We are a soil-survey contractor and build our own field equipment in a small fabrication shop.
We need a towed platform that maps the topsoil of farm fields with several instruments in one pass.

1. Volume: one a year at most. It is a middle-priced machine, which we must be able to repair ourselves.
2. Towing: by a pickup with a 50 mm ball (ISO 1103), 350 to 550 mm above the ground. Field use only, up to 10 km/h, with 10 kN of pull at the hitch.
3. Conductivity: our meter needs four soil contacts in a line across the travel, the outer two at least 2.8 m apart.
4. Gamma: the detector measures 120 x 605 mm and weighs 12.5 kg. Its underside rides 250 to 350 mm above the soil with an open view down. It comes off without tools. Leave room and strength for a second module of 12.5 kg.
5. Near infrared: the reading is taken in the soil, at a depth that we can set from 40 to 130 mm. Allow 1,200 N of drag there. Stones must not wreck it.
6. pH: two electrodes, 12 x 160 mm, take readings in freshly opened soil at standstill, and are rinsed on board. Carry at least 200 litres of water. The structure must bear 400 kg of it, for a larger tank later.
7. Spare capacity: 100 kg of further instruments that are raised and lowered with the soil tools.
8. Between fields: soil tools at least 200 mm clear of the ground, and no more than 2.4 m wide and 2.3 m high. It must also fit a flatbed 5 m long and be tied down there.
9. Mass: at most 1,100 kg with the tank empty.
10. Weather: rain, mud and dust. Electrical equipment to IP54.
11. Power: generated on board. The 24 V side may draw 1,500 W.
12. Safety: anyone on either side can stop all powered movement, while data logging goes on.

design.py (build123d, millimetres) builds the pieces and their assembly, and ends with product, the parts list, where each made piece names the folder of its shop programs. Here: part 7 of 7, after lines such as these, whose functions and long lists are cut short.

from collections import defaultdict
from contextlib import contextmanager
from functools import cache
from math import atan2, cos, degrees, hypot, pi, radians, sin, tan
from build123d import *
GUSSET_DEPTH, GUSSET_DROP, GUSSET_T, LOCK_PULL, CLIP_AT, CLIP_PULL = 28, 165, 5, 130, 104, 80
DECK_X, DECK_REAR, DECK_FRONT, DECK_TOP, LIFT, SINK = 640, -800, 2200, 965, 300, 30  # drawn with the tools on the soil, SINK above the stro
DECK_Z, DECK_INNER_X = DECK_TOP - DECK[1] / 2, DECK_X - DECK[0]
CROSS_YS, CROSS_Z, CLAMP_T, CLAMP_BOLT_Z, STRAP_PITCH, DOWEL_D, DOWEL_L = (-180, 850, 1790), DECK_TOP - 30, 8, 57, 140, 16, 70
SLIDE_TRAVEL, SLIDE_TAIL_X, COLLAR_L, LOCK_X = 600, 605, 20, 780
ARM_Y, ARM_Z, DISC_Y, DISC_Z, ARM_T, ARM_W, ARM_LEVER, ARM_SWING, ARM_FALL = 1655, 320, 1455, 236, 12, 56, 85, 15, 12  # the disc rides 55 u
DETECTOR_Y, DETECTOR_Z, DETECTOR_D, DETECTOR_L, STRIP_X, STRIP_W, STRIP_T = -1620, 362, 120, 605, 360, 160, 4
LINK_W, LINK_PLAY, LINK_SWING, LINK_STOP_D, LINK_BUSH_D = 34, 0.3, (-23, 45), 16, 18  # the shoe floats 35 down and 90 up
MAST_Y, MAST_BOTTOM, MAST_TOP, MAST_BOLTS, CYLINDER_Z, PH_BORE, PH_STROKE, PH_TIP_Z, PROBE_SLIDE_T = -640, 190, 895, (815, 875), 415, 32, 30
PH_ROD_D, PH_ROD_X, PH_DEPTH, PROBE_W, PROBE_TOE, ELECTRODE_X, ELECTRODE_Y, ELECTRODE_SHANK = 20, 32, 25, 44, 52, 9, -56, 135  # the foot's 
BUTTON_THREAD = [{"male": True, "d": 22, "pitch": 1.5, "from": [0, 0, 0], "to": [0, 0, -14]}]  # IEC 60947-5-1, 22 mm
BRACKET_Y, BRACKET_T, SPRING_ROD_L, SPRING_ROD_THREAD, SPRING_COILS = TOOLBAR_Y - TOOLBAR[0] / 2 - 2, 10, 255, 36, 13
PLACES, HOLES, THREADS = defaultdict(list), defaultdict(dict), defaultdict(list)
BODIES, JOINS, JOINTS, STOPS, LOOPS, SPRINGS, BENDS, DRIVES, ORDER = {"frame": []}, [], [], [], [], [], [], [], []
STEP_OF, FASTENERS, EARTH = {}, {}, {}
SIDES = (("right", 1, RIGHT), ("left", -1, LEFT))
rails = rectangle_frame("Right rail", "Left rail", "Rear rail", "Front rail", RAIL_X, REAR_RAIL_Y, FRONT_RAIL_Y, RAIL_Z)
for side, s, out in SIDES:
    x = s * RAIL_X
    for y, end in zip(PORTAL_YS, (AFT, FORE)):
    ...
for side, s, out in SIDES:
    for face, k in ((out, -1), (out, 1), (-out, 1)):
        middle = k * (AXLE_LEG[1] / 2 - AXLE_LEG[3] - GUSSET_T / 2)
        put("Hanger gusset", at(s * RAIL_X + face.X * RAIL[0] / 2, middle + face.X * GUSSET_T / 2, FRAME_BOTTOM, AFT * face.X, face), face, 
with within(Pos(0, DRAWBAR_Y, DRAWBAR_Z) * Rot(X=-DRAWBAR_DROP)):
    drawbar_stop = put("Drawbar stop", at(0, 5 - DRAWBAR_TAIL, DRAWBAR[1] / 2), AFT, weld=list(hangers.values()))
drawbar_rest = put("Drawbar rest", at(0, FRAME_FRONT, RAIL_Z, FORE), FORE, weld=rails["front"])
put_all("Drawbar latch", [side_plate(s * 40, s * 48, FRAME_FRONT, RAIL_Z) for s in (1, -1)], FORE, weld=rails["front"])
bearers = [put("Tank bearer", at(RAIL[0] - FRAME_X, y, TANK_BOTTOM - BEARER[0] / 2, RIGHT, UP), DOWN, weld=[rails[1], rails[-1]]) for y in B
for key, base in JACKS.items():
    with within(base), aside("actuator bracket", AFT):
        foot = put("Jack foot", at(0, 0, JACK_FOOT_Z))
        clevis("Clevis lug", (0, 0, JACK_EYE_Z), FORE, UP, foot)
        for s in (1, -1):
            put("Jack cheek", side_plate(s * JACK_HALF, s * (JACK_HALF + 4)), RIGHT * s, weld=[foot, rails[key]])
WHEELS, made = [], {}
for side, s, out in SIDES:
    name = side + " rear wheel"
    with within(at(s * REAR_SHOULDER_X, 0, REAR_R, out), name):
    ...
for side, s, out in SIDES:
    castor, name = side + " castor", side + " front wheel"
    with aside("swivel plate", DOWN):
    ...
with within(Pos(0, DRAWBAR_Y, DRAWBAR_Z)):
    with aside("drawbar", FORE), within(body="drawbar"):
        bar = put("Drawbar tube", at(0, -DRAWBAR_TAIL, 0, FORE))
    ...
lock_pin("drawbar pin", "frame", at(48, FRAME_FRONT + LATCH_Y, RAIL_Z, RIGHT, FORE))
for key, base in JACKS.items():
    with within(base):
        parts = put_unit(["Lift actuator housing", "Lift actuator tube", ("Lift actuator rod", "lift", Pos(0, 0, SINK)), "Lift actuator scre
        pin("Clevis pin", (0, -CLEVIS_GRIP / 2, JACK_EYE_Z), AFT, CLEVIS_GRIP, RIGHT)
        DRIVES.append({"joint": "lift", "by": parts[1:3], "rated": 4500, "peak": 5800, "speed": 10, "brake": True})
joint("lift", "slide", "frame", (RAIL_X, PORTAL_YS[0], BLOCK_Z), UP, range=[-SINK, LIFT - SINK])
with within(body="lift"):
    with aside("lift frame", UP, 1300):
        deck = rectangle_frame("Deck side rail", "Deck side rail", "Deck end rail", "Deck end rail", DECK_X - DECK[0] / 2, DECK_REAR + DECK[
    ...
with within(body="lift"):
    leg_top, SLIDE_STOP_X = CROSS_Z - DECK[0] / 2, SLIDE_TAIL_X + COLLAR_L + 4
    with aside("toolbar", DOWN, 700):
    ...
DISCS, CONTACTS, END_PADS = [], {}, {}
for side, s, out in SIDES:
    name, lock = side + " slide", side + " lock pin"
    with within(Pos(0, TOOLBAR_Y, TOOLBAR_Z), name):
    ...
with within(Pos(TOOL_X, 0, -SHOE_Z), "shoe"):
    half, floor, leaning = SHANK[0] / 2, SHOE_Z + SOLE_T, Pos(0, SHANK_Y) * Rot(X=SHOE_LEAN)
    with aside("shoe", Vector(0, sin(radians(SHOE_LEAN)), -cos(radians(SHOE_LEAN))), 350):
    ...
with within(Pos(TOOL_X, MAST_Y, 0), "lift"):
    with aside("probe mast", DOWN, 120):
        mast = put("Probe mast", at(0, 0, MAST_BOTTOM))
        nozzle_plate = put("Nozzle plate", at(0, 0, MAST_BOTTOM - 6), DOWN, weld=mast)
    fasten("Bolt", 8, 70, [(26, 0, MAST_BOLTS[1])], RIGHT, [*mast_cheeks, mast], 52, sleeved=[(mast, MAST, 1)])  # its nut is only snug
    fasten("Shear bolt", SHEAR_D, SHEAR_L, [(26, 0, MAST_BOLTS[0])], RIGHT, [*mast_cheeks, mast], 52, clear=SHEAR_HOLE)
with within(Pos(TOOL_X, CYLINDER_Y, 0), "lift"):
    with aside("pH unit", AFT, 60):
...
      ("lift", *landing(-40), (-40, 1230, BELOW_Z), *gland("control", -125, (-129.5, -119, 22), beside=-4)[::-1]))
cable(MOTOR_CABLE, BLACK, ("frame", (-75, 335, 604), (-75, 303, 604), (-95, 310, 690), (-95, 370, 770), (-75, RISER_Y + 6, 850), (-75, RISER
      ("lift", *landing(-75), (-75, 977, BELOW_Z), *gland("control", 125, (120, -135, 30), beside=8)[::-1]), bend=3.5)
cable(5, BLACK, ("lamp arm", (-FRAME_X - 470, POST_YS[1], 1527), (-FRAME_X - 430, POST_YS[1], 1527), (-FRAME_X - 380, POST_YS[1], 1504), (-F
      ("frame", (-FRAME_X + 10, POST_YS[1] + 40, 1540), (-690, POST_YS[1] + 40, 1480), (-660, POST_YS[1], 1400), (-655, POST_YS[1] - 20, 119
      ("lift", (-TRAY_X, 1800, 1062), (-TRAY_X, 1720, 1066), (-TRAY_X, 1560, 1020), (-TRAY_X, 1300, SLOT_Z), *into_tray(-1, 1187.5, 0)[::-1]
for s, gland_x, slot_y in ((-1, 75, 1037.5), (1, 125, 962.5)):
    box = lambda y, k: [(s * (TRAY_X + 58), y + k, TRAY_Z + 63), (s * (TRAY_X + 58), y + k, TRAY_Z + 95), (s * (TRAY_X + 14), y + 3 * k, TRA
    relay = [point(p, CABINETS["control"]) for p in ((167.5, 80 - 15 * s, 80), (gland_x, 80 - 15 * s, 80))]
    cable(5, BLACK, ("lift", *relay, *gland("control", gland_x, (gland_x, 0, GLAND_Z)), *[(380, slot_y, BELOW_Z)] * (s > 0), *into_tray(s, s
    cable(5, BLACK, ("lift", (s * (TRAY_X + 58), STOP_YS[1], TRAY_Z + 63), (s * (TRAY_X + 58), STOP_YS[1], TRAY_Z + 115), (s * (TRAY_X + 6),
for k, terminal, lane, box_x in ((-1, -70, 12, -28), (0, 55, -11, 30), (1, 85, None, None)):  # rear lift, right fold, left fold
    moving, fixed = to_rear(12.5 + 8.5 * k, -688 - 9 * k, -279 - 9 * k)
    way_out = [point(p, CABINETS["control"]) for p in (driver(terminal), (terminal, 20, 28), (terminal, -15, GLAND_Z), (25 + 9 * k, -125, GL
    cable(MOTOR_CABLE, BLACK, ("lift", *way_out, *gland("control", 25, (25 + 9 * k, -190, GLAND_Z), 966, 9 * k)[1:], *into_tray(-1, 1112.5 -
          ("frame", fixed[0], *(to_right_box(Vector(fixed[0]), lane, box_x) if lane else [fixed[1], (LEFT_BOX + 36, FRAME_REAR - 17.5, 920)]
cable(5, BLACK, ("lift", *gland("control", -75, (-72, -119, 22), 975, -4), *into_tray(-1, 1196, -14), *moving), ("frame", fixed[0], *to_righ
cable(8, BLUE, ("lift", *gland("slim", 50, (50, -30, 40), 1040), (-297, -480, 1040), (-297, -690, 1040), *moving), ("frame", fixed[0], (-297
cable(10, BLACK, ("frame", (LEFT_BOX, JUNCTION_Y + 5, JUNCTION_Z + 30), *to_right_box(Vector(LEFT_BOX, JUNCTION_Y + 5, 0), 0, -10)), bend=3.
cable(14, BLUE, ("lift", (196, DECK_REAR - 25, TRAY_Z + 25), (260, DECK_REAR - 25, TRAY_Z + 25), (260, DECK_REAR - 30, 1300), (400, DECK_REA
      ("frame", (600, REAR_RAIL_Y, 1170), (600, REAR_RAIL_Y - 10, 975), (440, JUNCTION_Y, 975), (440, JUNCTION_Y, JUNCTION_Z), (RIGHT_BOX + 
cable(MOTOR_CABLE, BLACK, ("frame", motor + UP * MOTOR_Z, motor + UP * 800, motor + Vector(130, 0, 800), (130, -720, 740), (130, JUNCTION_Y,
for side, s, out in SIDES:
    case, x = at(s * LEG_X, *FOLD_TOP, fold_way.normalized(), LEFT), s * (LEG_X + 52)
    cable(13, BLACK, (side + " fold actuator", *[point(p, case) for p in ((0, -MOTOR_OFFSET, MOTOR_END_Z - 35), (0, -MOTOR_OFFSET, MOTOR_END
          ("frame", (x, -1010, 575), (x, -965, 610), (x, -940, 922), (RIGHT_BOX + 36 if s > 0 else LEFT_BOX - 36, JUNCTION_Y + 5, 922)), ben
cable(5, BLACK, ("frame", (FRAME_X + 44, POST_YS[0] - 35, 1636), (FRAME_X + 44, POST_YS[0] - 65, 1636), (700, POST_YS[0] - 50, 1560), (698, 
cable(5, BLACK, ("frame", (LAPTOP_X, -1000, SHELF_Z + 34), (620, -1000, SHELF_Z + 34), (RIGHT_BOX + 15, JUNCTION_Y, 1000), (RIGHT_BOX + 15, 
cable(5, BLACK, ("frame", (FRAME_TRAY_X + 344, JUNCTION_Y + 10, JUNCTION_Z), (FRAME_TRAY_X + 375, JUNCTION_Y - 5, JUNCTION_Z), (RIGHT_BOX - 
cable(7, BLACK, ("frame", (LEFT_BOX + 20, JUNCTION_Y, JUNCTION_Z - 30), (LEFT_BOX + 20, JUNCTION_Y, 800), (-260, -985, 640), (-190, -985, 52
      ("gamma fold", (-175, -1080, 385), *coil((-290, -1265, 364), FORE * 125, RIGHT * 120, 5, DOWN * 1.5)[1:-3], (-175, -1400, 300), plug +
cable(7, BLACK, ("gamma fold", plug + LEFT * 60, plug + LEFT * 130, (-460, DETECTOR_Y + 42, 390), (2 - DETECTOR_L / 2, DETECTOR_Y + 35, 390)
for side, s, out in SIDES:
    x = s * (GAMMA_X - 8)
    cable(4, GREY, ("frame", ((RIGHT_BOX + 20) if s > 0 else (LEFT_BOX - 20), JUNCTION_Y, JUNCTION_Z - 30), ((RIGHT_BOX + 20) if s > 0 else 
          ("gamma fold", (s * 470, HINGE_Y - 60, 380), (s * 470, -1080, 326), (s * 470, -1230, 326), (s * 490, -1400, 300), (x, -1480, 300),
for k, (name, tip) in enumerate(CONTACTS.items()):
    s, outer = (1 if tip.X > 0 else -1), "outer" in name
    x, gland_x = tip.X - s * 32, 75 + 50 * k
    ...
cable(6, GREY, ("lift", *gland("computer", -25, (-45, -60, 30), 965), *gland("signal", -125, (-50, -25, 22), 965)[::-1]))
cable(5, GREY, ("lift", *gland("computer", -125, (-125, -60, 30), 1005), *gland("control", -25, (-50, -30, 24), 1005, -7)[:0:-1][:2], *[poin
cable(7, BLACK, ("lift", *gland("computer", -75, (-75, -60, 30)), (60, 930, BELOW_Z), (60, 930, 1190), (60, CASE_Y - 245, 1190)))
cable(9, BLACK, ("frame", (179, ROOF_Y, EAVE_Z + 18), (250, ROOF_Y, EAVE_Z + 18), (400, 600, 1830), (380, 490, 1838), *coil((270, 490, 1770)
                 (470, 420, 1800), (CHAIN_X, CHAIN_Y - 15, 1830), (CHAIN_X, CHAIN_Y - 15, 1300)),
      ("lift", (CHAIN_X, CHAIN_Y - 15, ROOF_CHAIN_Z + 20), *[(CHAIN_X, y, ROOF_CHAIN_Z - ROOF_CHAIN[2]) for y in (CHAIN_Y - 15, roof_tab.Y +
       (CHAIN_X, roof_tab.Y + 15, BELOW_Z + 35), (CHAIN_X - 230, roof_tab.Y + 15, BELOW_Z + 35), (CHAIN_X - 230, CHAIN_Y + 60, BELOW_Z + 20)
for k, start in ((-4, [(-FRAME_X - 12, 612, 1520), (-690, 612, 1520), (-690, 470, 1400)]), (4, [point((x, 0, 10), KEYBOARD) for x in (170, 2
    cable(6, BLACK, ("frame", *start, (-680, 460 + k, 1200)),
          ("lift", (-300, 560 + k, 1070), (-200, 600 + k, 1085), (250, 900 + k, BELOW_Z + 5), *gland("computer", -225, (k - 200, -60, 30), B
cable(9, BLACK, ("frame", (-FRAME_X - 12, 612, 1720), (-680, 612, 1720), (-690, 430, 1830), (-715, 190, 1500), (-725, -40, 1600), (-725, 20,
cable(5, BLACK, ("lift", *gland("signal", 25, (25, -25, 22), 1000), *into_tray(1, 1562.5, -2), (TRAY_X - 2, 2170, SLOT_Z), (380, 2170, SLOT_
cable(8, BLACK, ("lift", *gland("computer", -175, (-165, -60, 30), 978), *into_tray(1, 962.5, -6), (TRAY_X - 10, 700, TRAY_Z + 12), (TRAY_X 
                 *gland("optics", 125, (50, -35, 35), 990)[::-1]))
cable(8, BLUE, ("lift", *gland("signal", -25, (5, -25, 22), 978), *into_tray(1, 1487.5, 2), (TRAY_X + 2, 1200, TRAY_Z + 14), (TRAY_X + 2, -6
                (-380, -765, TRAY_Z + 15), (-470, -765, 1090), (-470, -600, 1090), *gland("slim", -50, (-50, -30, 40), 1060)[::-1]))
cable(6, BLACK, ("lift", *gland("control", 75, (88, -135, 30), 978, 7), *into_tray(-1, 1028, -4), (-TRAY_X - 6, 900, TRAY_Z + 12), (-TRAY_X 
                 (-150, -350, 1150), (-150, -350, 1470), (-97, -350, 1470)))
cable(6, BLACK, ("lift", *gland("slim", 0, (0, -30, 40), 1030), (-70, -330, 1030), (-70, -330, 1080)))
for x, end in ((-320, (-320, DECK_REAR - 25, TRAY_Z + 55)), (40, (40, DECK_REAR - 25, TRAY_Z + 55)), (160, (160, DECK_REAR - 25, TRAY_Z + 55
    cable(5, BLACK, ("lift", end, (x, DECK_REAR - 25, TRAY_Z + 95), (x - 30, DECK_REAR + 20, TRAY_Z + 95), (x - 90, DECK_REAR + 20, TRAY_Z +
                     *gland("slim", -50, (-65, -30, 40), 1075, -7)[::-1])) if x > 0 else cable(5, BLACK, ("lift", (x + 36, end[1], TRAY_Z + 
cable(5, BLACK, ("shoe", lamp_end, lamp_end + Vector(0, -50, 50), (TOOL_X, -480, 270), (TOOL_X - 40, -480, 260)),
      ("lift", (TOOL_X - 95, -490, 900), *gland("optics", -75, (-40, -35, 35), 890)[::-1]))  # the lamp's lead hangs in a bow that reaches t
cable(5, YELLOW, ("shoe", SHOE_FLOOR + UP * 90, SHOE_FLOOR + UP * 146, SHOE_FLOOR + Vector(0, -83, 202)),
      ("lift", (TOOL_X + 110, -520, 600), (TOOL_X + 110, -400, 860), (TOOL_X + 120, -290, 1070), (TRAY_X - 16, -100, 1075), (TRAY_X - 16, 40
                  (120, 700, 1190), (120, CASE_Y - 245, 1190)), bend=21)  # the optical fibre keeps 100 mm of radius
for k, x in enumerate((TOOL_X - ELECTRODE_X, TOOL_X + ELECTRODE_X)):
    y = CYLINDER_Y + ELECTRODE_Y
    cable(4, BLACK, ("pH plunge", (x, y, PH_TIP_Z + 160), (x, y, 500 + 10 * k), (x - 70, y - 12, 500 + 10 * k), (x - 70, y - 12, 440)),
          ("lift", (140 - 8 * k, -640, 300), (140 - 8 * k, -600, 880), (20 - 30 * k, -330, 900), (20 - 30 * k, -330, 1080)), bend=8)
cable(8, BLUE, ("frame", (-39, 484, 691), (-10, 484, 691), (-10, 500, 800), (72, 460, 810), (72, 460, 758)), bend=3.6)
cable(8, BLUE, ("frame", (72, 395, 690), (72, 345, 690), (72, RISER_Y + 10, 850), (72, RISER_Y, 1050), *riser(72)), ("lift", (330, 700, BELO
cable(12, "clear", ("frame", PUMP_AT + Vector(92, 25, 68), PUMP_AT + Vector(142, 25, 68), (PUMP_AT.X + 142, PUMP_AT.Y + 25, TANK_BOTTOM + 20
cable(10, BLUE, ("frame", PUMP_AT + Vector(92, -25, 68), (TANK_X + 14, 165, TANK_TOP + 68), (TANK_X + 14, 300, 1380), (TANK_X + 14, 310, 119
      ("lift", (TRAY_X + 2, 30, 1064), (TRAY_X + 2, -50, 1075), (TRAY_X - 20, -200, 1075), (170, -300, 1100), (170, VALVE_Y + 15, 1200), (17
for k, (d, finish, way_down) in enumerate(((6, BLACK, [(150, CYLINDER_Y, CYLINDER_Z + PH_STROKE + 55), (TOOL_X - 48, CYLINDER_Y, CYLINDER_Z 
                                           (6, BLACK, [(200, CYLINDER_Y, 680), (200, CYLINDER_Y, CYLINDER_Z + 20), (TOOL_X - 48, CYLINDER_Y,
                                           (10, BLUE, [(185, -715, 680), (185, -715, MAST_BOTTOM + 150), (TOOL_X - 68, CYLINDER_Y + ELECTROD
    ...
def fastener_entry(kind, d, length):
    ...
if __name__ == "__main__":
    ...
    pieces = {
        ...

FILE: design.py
        "Thin insulator": {"folder": "thin_insulator", "material": "acetal (POM)", "finish": "white plastic"},
        "Thick insulator": {"folder": "thick_insulator", "material": "acetal (POM)", "finish": "white plastic"},
        "Coulter plate": {"folder": "coulter_plate", "material": "mild steel S235", "finish": "#d4d6d6 paint"},
        "Coulter clamp": {"folder": "coulter_clamp", "material": "mild steel S235", "finish": "#d4d6d6 paint"},
        "Coulter cheek": {"folder": "coulter_cheek", "material": "mild steel S235", "finish": "#d4d6d6 paint"},
        "Arm stop": {"folder": "arm_stop", "material": "mild steel S235", "finish": "#d4d6d6 paint"},
        "Slide handle": {"folder": "slide_handle", "material": "structural steel S355", "finish": "#d4d6d6 paint"},
        "Handle grip": {"bought": "push-on grip 12 x 80", "finish": "#e8821e plastic", "material": "TPE", "grams": 14},
        "Disc arm": {"folder": "disc_arm", "material": "structural steel S355", "finish": "#d4d6d6 paint"},
        "Arm hub": {"folder": "arm_hub", "material": "structural steel S355", "finish": "#d4d6d6 paint"},
        "Arm bush": {"bought": "oil-filled sintered bronze flange bush ISO 2795, 16 x 22 x 20", "finish": "bronze", "material": "phosphor bronze", "grams": 28},
        "Arm pin": {"folder": "arm_pin", "material": "stainless steel 304", "finish": "stainless steel"},
        "Rod pin": {"folder": "rod_pin", "material": "stainless steel 304", "finish": "stainless steel"},
        "Trunnion": {"folder": "trunnion", "material": "stainless steel 304", "finish": "stainless steel"},
        "Rod clevis": {"bought": "clevis DIN 71752 G12 x 24", "finish": "zinc steel", "material": "steel", "grams": 120},
        "Spring rod": {"folder": "spring_rod", "material": "stainless steel 304", "finish": "stainless steel", "threads": [{"male": True, "d": 12, "pitch": 1.75, "from": [0, 0, z], "to": [0, 0, z + SPRING_ROD_THREAD]} for z in (0, SPRING_ROD_L - SPRING_ROD_THREAD)]},
        "Spring seat": {"folder": "spring_seat", "material": "aluminium 6061-T6", "finish": "aluminium"},
        "Coulter spring": {"folder": "coulter_spring", "material": "spring steel", "finish": "#9aa0a8 paint"},
        "Disc bearing housing": {"bought": "flange bearing UCF204 with insulating thermoplastic housing", "finish": "black plastic", "material": "PBT-GF30", "grams": 150},
        "Disc bearing ring": {"bought": "flange bearing UCF204 with insulating thermoplastic housing", "finish": "steel", "grams": 120},
        "Ring spacer": {"folder": "ring_spacer", "material": "stainless steel 304", "finish": "stainless steel"},
        "Disc shaft": {"folder": "disc_shaft", "material": "structural steel S355", "finish": "zinc steel", "threads": [{"male": True, "d": 16, "pitch": 2, "from": [0, 0, -45.0], "to": [0, 0, -65.0]}]},
        "Disc flange": {"folder": "disc_flange", "material": "structural steel S355", "finish": "zinc steel"},
        "Electrode disc": {"folder": "electrode_disc", "material": "wear steel 450 HB", "finish": "#b3aca3 steel"},
        "Disc hub plate": {"folder": "disc_hub_plate", "material": "acetal (POM)", "finish": "white plastic"},
        "Contact cup": {"folder": "contact_cup", "material": "acetal (POM)", "finish": "black plastic"},
        "Contact plunger": {"bought": "spring contact plunger M8 with lock nut and terminal", "finish": "brass", "material": "brass C360", "grams": 18, "threads": [{"male": True, "d": 8, "pitch": 1.25, "from": [0, 0, 0], "to": [0, 0, -17]}]},
        "Slide chain": {"bought": "energy chain 30 x 25, radius 28, with two end brackets", "finish": "black plastic", "material": "PA6", "grams": 360},
        "Slide chain end": {"bought": "energy chain 30 x 25, radius 28, with two end brackets", "finish": "black plastic", "material": "PA6", "grams": 30},
        "Slide chain lug": {"folder": "slide_chain_lug", "material": "mild steel S235", "finish": "#eceae4 paint"},
        "Tool carrier": {"folder": "tool_carrier", "material": "structural steel S355", "finish": "#1457b8 paint"},
        "Rack carrier": {"folder": "rack_carrier", "material": "structural steel S355", "finish": "#1457b8 paint"},
        "Shoe cheek": {"folder": "shoe_cheek", "material": "structural steel S355", "finish": "#1457b8 paint"},
        "Shoe hanger": {"folder": "shoe_hanger", "material": "structural steel S355", "finish": "#eceae4 paint"},
        "Link stop": {"folder": "link_stop", "material": "structural steel S355", "finish": "#eceae4 paint"},
        "Hanger lug": {"folder": "hanger_lug", "material": "structural steel S355", "finish": "#eceae4 paint"},
        "Shoe shank": {"folder": "shoe_shank", "material": "stainless steel 304", "finish": "#d9d6cc stainless steel"},
        "Shoe knuckle": {"folder": "shoe_knuckle", "material": "stainless steel 304", "finish": "stainless steel"},
        "Shank lug": {"folder": "shank_lug", "material": "stainless steel 304", "finish": "#d9d6cc stainless steel"},
        "Shoe link": {"folder": "shoe_link", "material": "structural steel S355", "finish": "#15336e paint"},
        "Link pin": {"folder": "link_pin", "material": "stainless steel 304", "finish": "stainless steel"},
        "Link bush": {"bought": "oil-filled sintered bronze bush ISO 2795, 12 x 18 x 40", "finish": "bronze", "material": "phosphor bronze", "grams": 38},
        "Gas spring tube": {"bought": "gas spring 14/28, 1200 N, 140 stroke, 385 long, with wiper and clevises", "finish": "black paint", "material": "steel", "grams": 400},
        "Gas spring rod": {"bought": "gas spring 14/28, 1200 N, 140 stroke, 385 long, with wiper and clevises", "finish": "blackened steel", "material": "steel", "grams": 290},
        "Shoe stay": {"folder": "shoe_stay", "material": "mild steel S235", "finish": "#15336e paint"},
        "Stay spacer": {"folder": "stay_spacer", "material": "stainless steel 304", "finish": "stainless steel"},
        "Shoe side": {"folder": "shoe_side", "material": "stainless steel 304", "finish": "stainless steel"},
        "Shoe nose": {"folder": "shoe_nose", "material": "stainless steel 304", "finish": "#8a7440 stainless steel"},
        "Shoe sole": {"folder": "shoe_sole", "material": "wear steel 450 HB", "finish": "#7c6a5c steel"},
        "Sapphire window": {"bought": "sapphire window 20 x 8", "finish": "clear", "material": "glass", "grams": 10},
        "Optical block": {"folder": "optical_block", "material": "aluminium 6061-T6", "finish": "aluminium"},
        "Halogen lamp": {"bought": "halogen lamp 12 V 20 W in an M12 holder", "finish": "brass", "material": "brass C360", "grams": 30, "threads": [{"male": True, "d": 12, "pitch": 1.75, "from": [0, 0, 0], "to": [0, 0, -12]}]},
        "Fibre collimator": {"bought": "collimating lens M8 with SMA 905 fibre socket", "finish": "stainless steel", "material": "stainless steel 304", "grams": 15, "threads": [{"male": True, "d": 8, "pitch": 1.25, "from": [0, 0, 0], "to": [0, 0, -10]}]},
        "Fibre clamp": {"bought": "cable clamp block 40 wide for 5 mm, with rubber insert", "finish": "black plastic", "material": "PP", "grams": 25},
        "Probe mast": {"folder": "probe_mast", "material": "mild steel S235", "finish": "#1457b8 paint"},
        "Mast cheek": {"folder": "mast_cheek", "material": "mild steel S235", "finish": "#1457b8 paint"},
        "Nozzle plate": {"folder": "nozzle_plate", "material": "mild steel S235", "finish": "#1457b8 paint"},
        "Rinse nozzle": {"bought": "flat-jet nozzle with elbow and hose tail, M12", "finish": "stainless steel", "material": "stainless steel 304", "grams": 60, "threads": [{"male": True, "d": 12, "pitch": 1.75, "from": [0, 0, 0], "to": [0, 0, -20]}]},
        "Probe cylinder": {"bought": "guided air cylinder, bore 32, stroke 300, 20 mm guide rods, 6 bar, with reed switches, scrapers and flow restrictors", "finish": "aluminium", "material": "aluminium 6063-T6", "grams": 2600},
        "Probe yoke": {"bought": "guided air cylinder, bore 32, stroke 300, 20 mm guide rods, 6 bar, with reed switches, scrapers and flow restrictors", "finish": "steel", "material": "steel", "grams": 2450},
        "Probe slide": {"folder": "probe_slide", "material": "stainless steel 304", "finish": "stainless steel"},
        "Probe rib": {"folder": "probe_rib", "material": "stainless steel 304", "finish": "stainless steel"},
        "Probe holder": {"folder": "probe_holder", "material": "acetal (POM)", "finish": "white plastic"},
        "Probe cap": {"folder": "probe_cap", "material": "acetal (POM)", "finish": "white plastic"},
        "Antimony electrode": {"bought": "antimony pH electrode 12 x 160 with built-in reference and plug-in lead", "finish": "#c9c4a8 plastic", "material": "PVC", "grams": 40},
        "Gamma leg": {"folder": "gamma_leg", "material": "aluminium 6061-T6", "finish": "aluminium"},
        "Gamma lug": {"folder": "gamma_lug", "material": "aluminium 5052-H32", "finish": "aluminium"},
        "Hinge strap": {"folder": "hinge_strap", "material": "stainless steel 304", "finish": "stainless steel"},
        "Hinge shim": {"folder": "hinge_shim", "material": "stainless steel 304", "finish": "stainless steel"},
        "Hinge pin": {"folder": "hinge_pin", "material": "stainless steel 304", "finish": "stainless steel"},
        "Hinge bush": {"folder": "hinge_bush", "material": "acetal (POM)", "finish": "white plastic"},
        "Gamma upright": {"folder": "gamma_upright", "material": "aluminium 6063-T6", "finish": "aluminium"},
        "Gamma foot": {"folder": "gamma_foot", "material": "aluminium 6063-T6", "finish": "aluminium"},
        "Gamma gusset": {"folder": "gamma_gusset", "material": "aluminium 5052-H32", "finish": "aluminium"},
        "Gamma web": {"folder": "gamma_web", "material": "aluminium 5052-H32", "finish": "aluminium"},
        "Gamma front beam": {"folder": "gamma_front_beam", "material": "aluminium 6063-T6", "finish": "aluminium"},
        "Gamma rear beam": {"folder": "gamma_rear_beam", "material": "aluminium 6063-T6", "finish": "aluminium"},
        "Gamma side": {"folder": "gamma_side", "material": "aluminium 5052-H32", "finish": "aluminium"},
        "Gamma doubler": {"folder": "gamma_doubler", "material": "stainless steel 304", "finish": "#f0f0ee stainless steel"},
        "Fold stud": {"folder": "fold_stud", "material": "structural steel S355", "finish": "zinc steel", "threads": [{"male": True, "d": 12, "pitch": 1.75, "from": [0, 0, 12.0], "to": [0, 0, 30.0]}]},
        "Fold pin": {"bought": "shoulder screw ISO 7379 12 x 25, M10", "finish": "zinc steel", "material": "steel", "grams": 45, "threads": [{"male": True, "d": 10, "pitch": 1.5, "from": [0, 0, 0], "to": [0, 0, -16]}]},
        "Fold spacer": {"folder": "fold_spacer", "material": "acetal (POM)", "finish": "white plastic"},
        "Detector strip": {"folder": "detector_strip", "material": "aluminium 5052-H32", "finish": "aluminium"},
        "Fold actuator housing": {"bought": "linear actuator 24 V 9 A, 2.5 kN, 200 stroke, lead screw, brake, Hall feedback, plug-in lead, IP66", "finish": "black plastic", "material": "PA6-GF30", "grams": 800},
        "Fold actuator tube": {"bought": "linear actuator 24 V 9 A, 2.5 kN, 200 stroke, lead screw, brake, Hall feedback, plug-in lead, IP66", "finish": "aluminium", "material": "aluminium 6063-T6", "grams": 600},
        "Fold actuator rod": {"bought": "linear actuator 24 V 9 A, 2.5 kN, 200 stroke, lead screw, brake, Hall feedback, plug-in lead, IP66", "finish": "chrome", "material": "steel", "grams": 550},
        "Fold actuator screw": {"bought": "linear actuator 24 V 9 A, 2.5 kN, 200 stroke, lead screw, brake, Hall feedback, plug-in lead, IP66", "finish": "steel", "material": "steel", "grams": 500},
        "Fold actuator motor": {"bought": "linear actuator 24 V 9 A, 2.5 kN, 200 stroke, lead screw, brake, Hall feedback, plug-in lead, IP66", "finish": "zinc steel", "material": "steel", "grams": 1150},
        "Detector tube": {"bought": "gamma spectrometer 120 x 605, CsI crystal 90 x 310, 12-35 V 6 W, IP65", "finish": "#101c48 paint", "material": "aluminium 6061-T6", "grams": 2200},
        "Detector crystal": {"bought": "gamma spectrometer 120 x 605, CsI crystal 90 x 310, 12-35 V 6 W, IP65", "finish": "aluminium", "material": "glass", "grams": 8800},
        "Detector end ring": {"bought": "gamma spectrometer 120 x 605, CsI crystal 90 x 310, 12-35 V 6 W, IP65", "finish": "#1743c4 paint", "material": "aluminium 6061-T6", "grams": 350},
        "Detector end cap": {"bought": "gamma spectrometer 120 x 605, CsI crystal 90 x 310, 12-35 V 6 W, IP65", "finish": "white plastic", "material": "ABS", "grams": 80},
        "Detector foot": {"bought": "gamma spectrometer 120 x 605, CsI crystal 90 x 310, 12-35 V 6 W, IP65", "finish": "aluminium", "material": "aluminium 5052-H32", "grams": 120},
        "Toggle clamp": {"bought": "vertical toggle clamp 1 kN", "finish": "zinc steel", "material": "steel", "grams": 130},
        "Toggle handle": {"bought": "vertical toggle clamp 1 kN", "finish": "#d01818 plastic", "material": "PVC", "grams": 15},
        "Detector plug": {"bought": "detector lead's plug and coupler, 7 poles, IP67", "finish": "#d81830 plastic", "material": "PA6", "grams": 90},
        "Sonar holder": {"folder": "sonar_holder", "material": "aluminium 6061-T6", "finish": "aluminium"},
        "Sonar plate": {"folder": "sonar_plate", "material": "aluminium 6061-T6", "finish": "aluminium"},
        "Ultrasonic sensor": {"bought": "ultrasonic height sensor, 30 mm barrel with 90 degree head, 100 to 1000 mm, 24 V", "finish": "white plastic", "material": "PBT-GF30", "grams": 120},
        "Gamma catch": {"folder": "gamma_catch", "material": "stainless steel 304", "finish": "stainless steel"},

        "Draw latch": {"bought": "draw latch 45 x 16", "finish": "stainless steel", "material": "stainless steel 304", "grams": 20},
        "Roof post": {"folder": "roof_post", "material": "aluminium 6063-T6", "finish": "#eceae4 paint"},
        "Beacon post": {"folder": "beacon_post", "material": "aluminium 6063-T6", "finish": "#eceae4 paint"},
        "Lamp arm post": {"folder": "lamp_arm_post", "material": "aluminium 6063-T6", "finish": "#eceae4 paint"},
        "Roof side rail": {"folder": "roof_side_rail", "material": "aluminium 6063-T6", "finish": "#eceae4 paint"},
        "Roof end rail": {"folder": "roof_end_rail", "material": "aluminium 6063-T6", "finish": "#eceae4 paint"},
        "Knee brace": {"folder": "knee_brace", "material": "aluminium 6063-T6", "finish": "#eceae4 paint"},
        "Roof bow": {"folder": "roof_bow", "material": "aluminium 6063-T6", "finish": "#eceae4 paint"},
        "Ridge stud": {"folder": "ridge_stud", "material": "aluminium 6063-T6", "finish": "#eceae4 paint"},
        "Ridge tube": {"folder": "ridge_tube", "material": "aluminium 6063-T6", "finish": "#eceae4 paint"},
        "Post link": {"folder": "post_link", "material": "aluminium 5052-H32", "finish": "#eceae4 paint"},
        "Mast link": {"folder": "mast_link", "material": "aluminium 5052-H32", "finish": "aluminium"},
        "Side tarpaulin": {"folder": "side_tarpaulin", "material": "fabric", "finish": "#1b45b8 fabric", "inside": "#b9b2aa fabric"},
        "End tarpaulin": {"folder": "end_tarpaulin", "material": "fabric", "finish": "#1b45b8 fabric", "inside": "#b9b2aa fabric"},
        "Receiver plate": {"folder": "receiver_plate", "material": "aluminium 5052-H32", "finish": "aluminium"},
        "Satellite receiver": {"bought": "differential GNSS smart antenna, 12-24 V", "finish": "white plastic", "material": "ASA", "grams": 900},
        "Chain hanger": {"folder": "chain_hanger", "material": "aluminium 5052-H32", "finish": "#cfc6b4 aluminium"},
        "Roof chain": {"bought": "energy chain 65 x 30, radius 55, with two end brackets", "finish": "black plastic", "material": "PA6", "grams": 840},
        "Roof chain end": {"bought": "energy chain 65 x 30, radius 55, with two end brackets", "finish": "black plastic", "material": "PA6", "grams": 40},
        "Roof chain lug": {"folder": "roof_chain_lug", "material": "mild steel S235", "finish": "#1457b8 paint"},
        "Mudguard": {"folder": "mudguard", "material": "aluminium 5052-H32", "finish": "aluminium"},
        "Mudguard stay": {"folder": "mudguard_stay", "material": "structural steel S355", "finish": "#1c1c1e paint"},
        "Wheel chock": {"bought": "wheel chock 200 x 100 with holder", "finish": "black plastic", "material": "PP", "grams": 450},
        "Water tank": {"bought": "water tank 1000 x 400 x 655 with vented filler cap and threaded inserts", "finish": "#f1efe6 plastic", "material": "HDPE", "grams": 14000},
        "Tank cap": {"bought": "water tank 1000 x 400 x 655 with vented filler cap and threaded inserts", "finish": "#c8281e plastic", "material": "HDPE", "grams": 150},
        "Cable clip": {"bought": "rubber-lined cable clip for 6 to 8 mm", "finish": "black plastic", "material": "PA6", "grams": 8},
        "Tank strap": {"bought": "ratchet strap 50 mm", "finish": "#d8501c fabric", "material": "fabric", "grams": 300},
        "Pump motor": {"bought": "diaphragm pump 24 V 60 W, 4 bar, with strainer and pressure switch", "finish": "black paint", "material": "steel", "grams": 1300},
        "Pump head": {"bought": "diaphragm pump 24 V 60 W, 4 bar, with strainer and pressure switch", "finish": "#b9bcc0 plastic", "material": "PP", "grams": 400},
        "Air plate": {"folder": "air_plate", "material": "mild steel S235", "finish": "#eceae4 paint"},
        "Compressor": {"bought": "piston compressor 24 V 14 A, 8 bar, with check valve and pressure switch", "finish": "#2a2a2c paint", "material": "aluminium A380", "grams": 3800},
        "Air accumulator": {"bought": "air receiver 2 litres, 10 bar, with safety valve and drain", "finish": "#1430c0 paint", "material": "steel", "grams": 1900},
        "Battery tray": {"folder": "battery_tray", "material": "mild steel S235", "finish": "#eceae4 paint"},
        "Battery box": {"bought": "battery box 24 V 22 Ah, lead AGM, vented, with fuse 63 A", "finish": "black plastic", "material": "PP", "grams": 12500},
        "Battery cross strap": {"bought": "ratchet strap 25 mm", "finish": "black fabric", "material": "fabric", "grams": 100},
        "Battery end strap": {"bought": "ratchet strap 25 mm", "finish": "black fabric", "material": "fabric", "grams": 100},
        "Generator tray": {"folder": "generator_tray", "material": "aluminium 5052-H32", "finish": "#eceae4 paint"},
        "Generator shell": {"bought": "suitcase inverter generator 230 V 2 kW", "finish": "#d81e3c plastic", "material": "PP", "grams": 12000},
        "Generator base": {"bought": "suitcase inverter generator 230 V 2 kW", "finish": "#26262a plastic", "material": "PP", "grams": 9000},
        "Generator strap": {"bought": "ratchet strap 25 mm", "finish": "#3c8fdc fabric", "material": "fabric", "grams": 100},
        "Rack upright": {"folder": "rack_upright", "material": "aluminium 6063-T6", "finish": "aluminium"},
        "Rack rail": {"folder": "rack_rail", "material": "aluminium 6063-T6", "finish": "aluminium"},
        "Rack bar": {"folder": "rack_bar", "material": "aluminium 6063-T6", "finish": "aluminium"},
        "Module base": {"folder": "module_base", "material": "aluminium 6063-T6", "finish": "aluminium"},
        "Module upright": {"folder": "module_upright", "material": "aluminium 6063-T6", "finish": "aluminium"},
        "Tall module upright": {"folder": "tall_module_upright", "material": "aluminium 6063-T6", "finish": "aluminium"},
        "Monitor mast": {"folder": "monitor_mast", "material": "aluminium 6063-T6", "finish": "aluminium"},
        "Shelf upright": {"folder": "shelf_upright", "material": "aluminium 6063-T6", "finish": "aluminium"},
        "Shelf stanchion": {"folder": "shelf_stanchion", "material": "aluminium 6063-T6", "finish": "aluminium"},
        "Shelf inner rail": {"folder": "shelf_inner_rail", "material": "aluminium 6063-T6", "finish": "aluminium"},
        "Shelf outer rail": {"folder": "shelf_outer_rail", "material": "aluminium 6063-T6", "finish": "aluminium"},
        "Shelf bar": {"folder": "shelf_bar", "material": "aluminium 6063-T6", "finish": "aluminium"},
        "Slot nut": {"bought": "slot nut 8, M8", "finish": "zinc steel", "material": "steel", "grams": 10, "threads": [{"male": False, "d": 8, "pitch": 1.25, "from": [0, 0, -4.3], "to": [0, 0, -10.3]}]},
        "Profile cap": {"bought": "end cap 40 x 40 for slotted profile, with ribbed peg", "finish": "#9a9da2 plastic", "material": "PA6", "grams": 5},
        "Shelf gusset": {"folder": "shelf_gusset", "material": "aluminium 5052-H32", "finish": "aluminium"},
        "Shelf plate": {"folder": "shelf_plate", "material": "aluminium 5052-H32", "finish": "aluminium"},
        "Laptop base": {"bought": "rugged laptop 299 x 221", "finish": "#a9adb3 plastic", "material": "aluminium A380", "grams": 1300},
        "Laptop keys": {"bought": "rugged laptop 299 x 221", "finish": "black plastic", "material": "ABS", "grams": 80},
        "Laptop lid": {"bought": "rugged laptop 299 x 221", "finish": "#c3c6cb plastic", "material": "aluminium A380", "grams": 600},
        "Laptop screen": {"bought": "rugged laptop 299 x 221", "finish": "#18283c plastic", "material": "glass", "grams": 100},
        "Laptop strap": {"bought": "lashing strap 20 mm", "finish": "#9cc4ea fabric", "material": "fabric", "grams": 30},
        "Wide cabinet": {"bought": "steel wall box 600 x 400 x 210, IP66, with glands", "finish": "#d4d6d6 paint", "material": "steel", "grams": 6400},
        "Computer cabinet": {"bought": "steel wall box 600 x 400 x 210, IP66, with glands", "finish": "#d4d6d6 paint", "material": "steel", "grams": 6400},
        "Narrow cabinet": {"bought": "steel wall box 380 x 400 x 210, IP66, with glands", "finish": "#d4d6d6 paint", "material": "steel", "grams": 4700},
        "Mains cabinet": {"bought": "steel wall box 380 x 400 x 210, IP66, with glands", "finish": "#d4d6d6 paint", "material": "steel", "grams": 4700},
        "Optics cabinet": {"bought": "steel wall box 380 x 400 x 210, IP66, with glands", "finish": "#d4d6d6 paint", "material": "steel", "grams": 4700},
        "Slim cabinet": {"bought": "steel wall box 240 x 400 x 210, IP66, with glands", "finish": "#d4d6d6 paint", "material": "steel", "grams": 3600},
        "Wide door": {"bought": "steel door of the wall box 600 x 400, IP66, with foamed-in gasket and hinge lugs", "finish": "#d4d6d6 paint", "material": "steel", "grams": 3100},
        "Control door": {"bought": "steel door of the wall box 600 x 400, IP66, with foamed-in gasket and hinge lugs", "finish": "#d4d6d6 paint", "material": "steel", "grams": 3100},
        "Narrow door": {"bought": "steel door of the wall box 380 x 400, IP66, with foamed-in gasket and hinge lugs", "finish": "#d4d6d6 paint", "material": "steel", "grams": 2000},
        "Mains door": {"bought": "steel door of the wall box 380 x 400, IP66, with foamed-in gasket and hinge lugs", "finish": "#d4d6d6 paint", "material": "steel", "grams": 2000},
        "Slim door": {"bought": "steel door of the wall box 240 x 400, IP66, with foamed-in gasket and hinge lugs", "finish": "#d4d6d6 paint", "material": "steel", "grams": 1300},
        "Door handle": {"bought": "bow handle 160", "finish": "black plastic", "material": "PA6", "grams": 50},
        "Door lock": {"bought": "quarter-turn lock 22 mm, IP66", "finish": "zinc steel", "material": "zinc", "grams": 25, "threads": BUTTON_THREAD},
        "Lock insert": {"bought": "quarter-turn lock 22 mm, IP66", "finish": "zinc steel", "material": "zinc", "grams": 15},
        "Lock wing": {"bought": "quarter-turn lock 22 mm, IP66", "finish": "black plastic", "material": "zinc", "grams": 50},
        "Lock tongue": {"bought": "tongue 28 for quarter-turn locks, square 8", "finish": "zinc steel", "material": "steel", "grams": 14},
        "Door pin": {"bought": "knurled hinge pin 4 x 28 of the wall box", "finish": "zinc steel", "material": "steel", "grams": 3},
        "Door terminal": {"bought": "terminal strip with a keyed plug for the door's loom", "finish": "#9a9da2 plastic", "material": "PA6", "grams": 180},
        "Control plate": {"folder": "control_plate", "material": "aluminium 5052-H32", "finish": "aluminium"},
        "Computer plate": {"folder": "computer_plate", "material": "aluminium 5052-H32", "finish": "aluminium"},
        "Mains plate": {"folder": "mains_plate", "material": "aluminium 5052-H32", "finish": "aluminium"},
        "Signal plate": {"folder": "signal_plate", "material": "aluminium 5052-H32", "finish": "aluminium"},
        "Optics plate": {"folder": "optics_plate", "material": "aluminium 5052-H32", "finish": "aluminium"},
        "Double button": {"bought": "double push button 22 mm, 24 V, IP66", "finish": "#55585c plastic", "material": "PA6", "grams": 35, "threads": BUTTON_THREAD},
        "Green button": {"bought": "double push button 22 mm, 24 V, IP66", "finish": "#18a038 plastic", "material": "PA6", "grams": 2},
        "Red button": {"bought": "double push button 22 mm, 24 V, IP66", "finish": "#d01818 plastic", "material": "PA6", "grams": 2},
        "Pilot lamp": {"bought": "pilot lamp 22 mm, 24 V, amber", "finish": "#f0c018 plastic", "material": "PC", "grams": 20, "threads": BUTTON_THREAD},
        "Panel meter": {"bought": "round panel voltmeter 60 for a 22 mm hole, 24 V", "finish": "#b8bcc2 plastic", "material": "PC", "grams": 60, "threads": BUTTON_THREAD},
        "White lamp": {"bought": "pilot lamp 22 mm, 24 V, white", "finish": "#eef0f4 plastic", "material": "PC", "grams": 20, "threads": BUTTON_THREAD},
        "Green lamp": {"bought": "pilot lamp 22 mm, 24 V, green", "finish": "#18a038 plastic", "material": "PC", "grams": 20, "threads": BUTTON_THREAD},
        "Red lamp": {"bought": "pilot lamp 22 mm, 24 V, red", "finish": "#d01818 plastic", "material": "PC", "grams": 20, "threads": BUTTON_THREAD},
        "Blue button": {"bought": "push button 22 mm, 24 V, blue", "finish": "#1858d0 plastic", "material": "PC", "grams": 20, "threads": BUTTON_THREAD},
        "Main switch": {"bought": "rotary main switch 22 mm, 230 V 16 A", "finish": "black plastic", "material": "PA6", "grams": 40, "threads": BUTTON_THREAD},
        "Isolator knob": {"bought": "isolator switch 22 mm, 24 V 25 A, red", "finish": "#d01818 plastic", "material": "PA6", "grams": 60, "threads": BUTTON_THREAD},
        "Button nut": {"bought": "ring nut M22 x 1.5", "finish": "black plastic", "material": "PA6", "grams": 3, "threads": [{"male": False, "d": 22, "pitch": 1.5, "from": [0, 0, 0], "to": [0, 0, 7]}]},
        "Motor driver": {"bought": "dual DC motor driver 24 V 2 x 20 A with current limit, Hall inputs and a CAN sync port: two cascade as master and follower, synchronising four actuators", "finish": "#1e6e3c plastic", "material": "ABS", "grams": 300},
        "Safety relay": {"bought": "safety relay 24 V, two channels", "finish": "#e8c814 plastic", "material": "PA6", "grams": 250},
        "Drive contactor": {"bought": "DC contactor 24 V 80 A", "finish": "#55585c plastic", "material": "PA6", "grams": 500},
        "Relay terminal": {"bought": "terminal block with compressor relay 24 V 30 A", "finish": "#9a9da2 plastic", "material": "PA6", "grams": 120},
        "Fuse block": {"bought": "fuse block 24 V, 3 x 30 A, 20 A and 5 A, with terminals for the door's loom", "finish": "#2c2e32 plastic", "material": "PA6", "grams": 200},
        "Power supply": {"bought": "power supply and charger 230 V to 24 V 40 A", "finish": "aluminium", "material": "aluminium 5052-H32", "grams": 2200},
        "Mains protection": {"bought": "breakers 230 V 10 A with insulation monitor and earth terminal", "finish": "#e4e4e0 plastic", "material": "PA6", "grams": 600},
        "Computer": {"bought": "fanless industrial PC 24 V 60 W", "finish": "#2c2e32 paint", "material": "aluminium 6063-T6", "grams": 2400},
        "Conductivity meter": {"bought": "four-electrode soil conductivity meter 24 V", "finish": "#c8ccd0 paint", "material": "aluminium A380", "grams": 900},
        "Terminal rail": {"bought": "terminal rail with fuses and RS-232 interfaces, 24 V", "finish": "#9a9da2 plastic", "material": "PA6", "grams": 450},
        "Serial splitter": {"bought": "RS-232 splitter and Ethernet switch 24 V", "finish": "#2c2e32 paint", "material": "steel", "grams": 400},
        "Lamp supply": {"bought": "stabilised lamp supply 24 V to 12 V 2 A", "finish": "aluminium", "material": "aluminium 5052-H32", "grams": 500},
        "Probe box": {"bought": "two-channel pH transmitter 24 V, IP65", "finish": "#a9cbe6 plastic", "material": "PC", "grams": 1400},
        "Valve block": {"bought": "solenoid valves 24 V 2 W: 5/2 for air, with regulator, and 2/2 for water", "finish": "#1c1c1e paint", "material": "aluminium 6061-T6", "grams": 900},
        "Output board": {"folder": "output_board", "material": "FR4", "finish": "green"},
        "Board spacer": {"bought": "STANDOFF M3x14", "finish": "zinc steel"},
        "Cabinet fan": {"bought": "filter fan 24 V 5 W with hood", "finish": "#a8aaac plastic", "material": "ABS", "grams": 500},
        "Outlet filter": {"bought": "outlet filter 90 x 70 for the fan's air, IP54", "finish": "#a8aaac plastic", "material": "ABS", "grams": 60},
        "Spectrometer case": {"bought": "near-infrared spectrometer 860-2550 nm in a shock-mounted case, 24 V 40 W", "finish": "#26272a plastic", "material": "PP", "grams": 9500},
        "Module plate": {"folder": "module_plate", "material": "aluminium 5052-H32", "finish": "#eceae4 paint"},
        "Front side tray": {"folder": "front_side_tray", "material": "galvanised steel DX51D", "finish": "zinc steel"},
        "Rear side tray": {"folder": "rear_side_tray", "material": "galvanised steel DX51D", "finish": "zinc steel"},
        "End tray": {"folder": "end_tray", "material": "galvanised steel DX51D", "finish": "zinc steel"},
        "Front end tray": {"folder": "front_end_tray", "material": "galvanised steel DX51D", "finish": "zinc steel"},
        "Frame tray": {"folder": "frame_tray", "material": "galvanised steel DX51D", "finish": "zinc steel"},
        "Tray spacer": {"folder": "tray_spacer", "material": "aluminium 6061-T6", "finish": "aluminium"},
        "Low tray spacer": {"folder": "low_tray_spacer", "material": "aluminium 6061-T6", "finish": "aluminium"},
        "Stop box": {"bought": "emergency stop in a yellow box, two contacts, IP66", "finish": "#f2c014 plastic", "material": "PC", "grams": 150},
        "Stop button": {"bought": "emergency stop in a yellow box, two contacts, IP66", "finish": "#d01818 plastic", "material": "PA6", "grams": 20},
        "Junction box": {"bought": "junction box 80 x 65, IP66", "finish": "#b8bcc2 plastic", "material": "PC", "grams": 120},
        "Camera": {"bought": "wireless camera 24 V with bracket and aerial", "finish": "#1c1c1e paint", "material": "aluminium A380", "grams": 450},
        "Rear chain": {"bought": "energy chain 130 x 35, radius 90, with two end brackets", "finish": "black plastic", "material": "PA6", "grams": 890},
        "Rear chain end": {"bought": "energy chain 130 x 35, radius 90, with two end brackets", "finish": "black plastic", "material": "PA6", "grams": 60},
        "Rear chain lug": {"folder": "rear_chain_lug", "material": "mild steel S235", "finish": "#1457b8 paint"},
        "Beacon base": {"bought": "signal tower 70 mm, 24 V LED, red and amber", "finish": "black plastic", "material": "PC", "grams": 140},
        "Beacon amber": {"bought": "signal tower 70 mm, 24 V LED, red and amber", "finish": "#ff7a10 plastic", "material": "PC", "grams": 70},
        "Beacon red": {"bought": "signal tower 70 mm, 24 V LED, red and amber", "finish": "#e01020 plastic", "material": "PC", "grams": 70},
        "Beacon bracket": {"folder": "beacon_bracket", "material": "mild steel S235", "finish": "#1c1c1e paint"},
        "Lamp hinge": {"bought": "torque hinge 6 N m with two stops", "finish": "#8d9094 paint", "material": "zinc", "grams": 180},
        "Lamp hinge leaf": {"bought": "torque hinge 6 N m with two stops", "finish": "#8d9094 paint", "material": "zinc", "grams": 80},
        "Lamp arm": {"folder": "lamp_arm", "material": "aluminium 6063-T6", "finish": "aluminium"},
        "Extinguisher holder": {"folder": "extinguisher_holder", "material": "mild steel S235", "finish": "#1c1c1e paint"},
        "Extinguisher": {"bought": "powder fire extinguisher 1 kg", "finish": "#c8141c paint", "material": "steel", "grams": 1700},
        "Extinguisher head": {"bought": "powder fire extinguisher 1 kg", "finish": "black plastic", "material": "PA6", "grams": 150},
        "Extinguisher strap": {"bought": "hook-and-loop strap 16 mm", "finish": "black fabric", "material": "fabric", "grams": 10},
        "Monitor plate": {"folder": "monitor_plate", "material": "aluminium 5052-H32", "finish": "aluminium"},
        "Monitor": {"bought": "sunlight-readable monitor 15 inch, 24 V, VESA 100", "finish": "#c9c2b4 paint", "material": "aluminium 5052-H32", "grams": 3600},
        "Monitor screen": {"bought": "sunlight-readable monitor 15 inch, 24 V, VESA 100", "finish": "#20262a plastic", "material": "glass", "grams": 400},
        "Keyboard tray": {"folder": "keyboard_tray", "material": "aluminium 5052-H32", "finish": "aluminium"},
        "Keyboard": {"bought": "sealed keyboard with touch pad", "finish": "black plastic", "material": "silicone", "grams": 900},
    } | {name: fastener_entry(*size) for name, size in FASTENERS.items()}

    for name, threads in THREADS.items():
        pieces[name]["threads"] = pieces[name].get("threads", []) + threads

    product = {
        "name": "Towed soil sensing platform",
        "yearly": 1,
        "pieces": pieces,
        "bodies": BODIES,
        "joins": JOINS,
        "joints": JOINTS,
        "stops": STOPS,
        "loops": LOOPS,
        "springs": SPRINGS,
        "bends": BENDS,
        "drives": DRIVES,
        "rolls": {"along": [0, 1, 0], "wheels": WHEELS},
        "digs": [*DISCS, *BODIES["shoe"], *BODIES["pH plunge"]],
        "tools": [{"on": "Detector tube-1", "at": [0, DETECTOR_Y, DETECTOR_Z], "payload_kg": 12.5},  # an estimate: a second module on the gamma frame
                  {"on": "Shoe cross tube-1", "at": [0, CROSS_YS[0], DECK_Z], "payload_kg": 100}],  # an estimate for the spare room on the lift frame
        # Supply rails:
        #   230 V 8.7 A  generator -> breakers with insulation monitor -> power supply, both in the mains cabinet (3 x 1.5 mm2)
        #   24 V 40 A    power supply, buffered by the battery (fuse 63 A) -> input of the drive contactor (2 x 10 mm2)
        #   Earth        generator -> fixed frame; its lead's earth core -> earth terminal -> plate, box and door of the mains cabinet, and lift frame
        #   24 V logic   power supply -> fused terminal rail in the computer cabinet -> conductivity meter (1 A, 2 x 0.75 mm2), and computer (5 A, 2 x 1.5 mm2)
        #                -> splitter, spectrometer, lamp supply, rear terminal rail, detector, sonars, cameras, receiver
        #   24 V drives  drive contactor -> fuse block (10 mm2) -> three motor drivers (4 mm2, 30 A each), the compressor's relay (2.5 mm2, 20 A), the output board (1 mm2, 5 A)
        #                Lift (52 A), fold (18 A) and compressor (14 A) run one at a time; lift and fold only while their button is held.
        # Drivers: 1 (master) front and left lift actuator, 2 (follower) right and rear lift actuator (13 A each, 2 x 2.5 mm2, with four Hall cores; the brakes
        #   are inside the actuators), 3 right and left fold actuator (9 A each). Each motor has an output and a lead of its own, which plugs into it.
        # Lift sync: driver 1 <-> sync cable (screened CAN pair and ground, keyed plugs, 120 ohms in each driver) <-> driver 2. The master keeps all four
        #   Hall counts within 1 mm. Both drivers stop at 2 mm of difference, on overcurrent, on a lost Hall signal, or after 50 ms without the other's message.
        # Output board: pump 2.5 A, compressor's relay, air valve of the pH cylinder, water valve, amber lamps; inputs: the cylinder's reed switches.
        # Sensors: four disc leads -> conductivity meter -> RS-232 -> computer; fibre -> spectrometer; pH leads -> probe box; detector, sonars and receiver -> splitter.
        # Buttons and lamps: door's terminal strip -> loom -> terminals of the fuse block -> driver 1 (lift), driver 3 (fold) and safety relay.
        # Stop circuit: four latching buttons in series -> safety relay -> drive contactor and red lamps; logging goes on.
        "cables": CABLES,
        "order": ORDER,
        "carries": [{"on": ["Water tank-1"], "newtons": 3900}],
        "spec": {"size": [5300, 3200, 2000], "grams": 800000, "volts": 24, "watts": 1500, "ip": 54,  # the 24 V side, at its fuse; loads and IP are estimates
                 "loads": [{"on": "Ball coupling-1", "newtons": 10000, "way": [0, 1, 0]}, {"on": "Shoe nose-1", "newtons": 1200, "way": [0, -1, 0]}]},
        "show": [{"move": {"lift": -SINK}, "seconds": 0.4},
                 {"move": {"roll": 1500, **{f"{side} {unit} disc": -365 * s for side, s, out in SIDES for unit in ("inner", "outer")}}, "seconds": 1.6},
                 {"move": {"pH plunge": PH_TIP_Z + PH_DEPTH}, "seconds": 0.6},
                 {"move": {"pH plunge": 0}, "seconds": 0.5},
                 {"move": {"lift": LIFT - SINK, "right fold rod": FOLD_TRAVEL, "shoe float": LINK_SWING[0] + 1, **{f"{name} arm": -ARM_FALL for name in CONTACTS}}, "seconds": 1.5},
                 {"move": {f"{side} lock pin clip": CLIP_PULL for side, s, out in SIDES}, "seconds": 0.2},
                 {"move": {f"{side} lock pin": LOCK_PULL for side, s, out in SIDES}, "seconds": 0.3},
                 {"move": {"right slide": SLIDE_TRAVEL, "left slide": SLIDE_TRAVEL}, "seconds": 1.1}],
    }
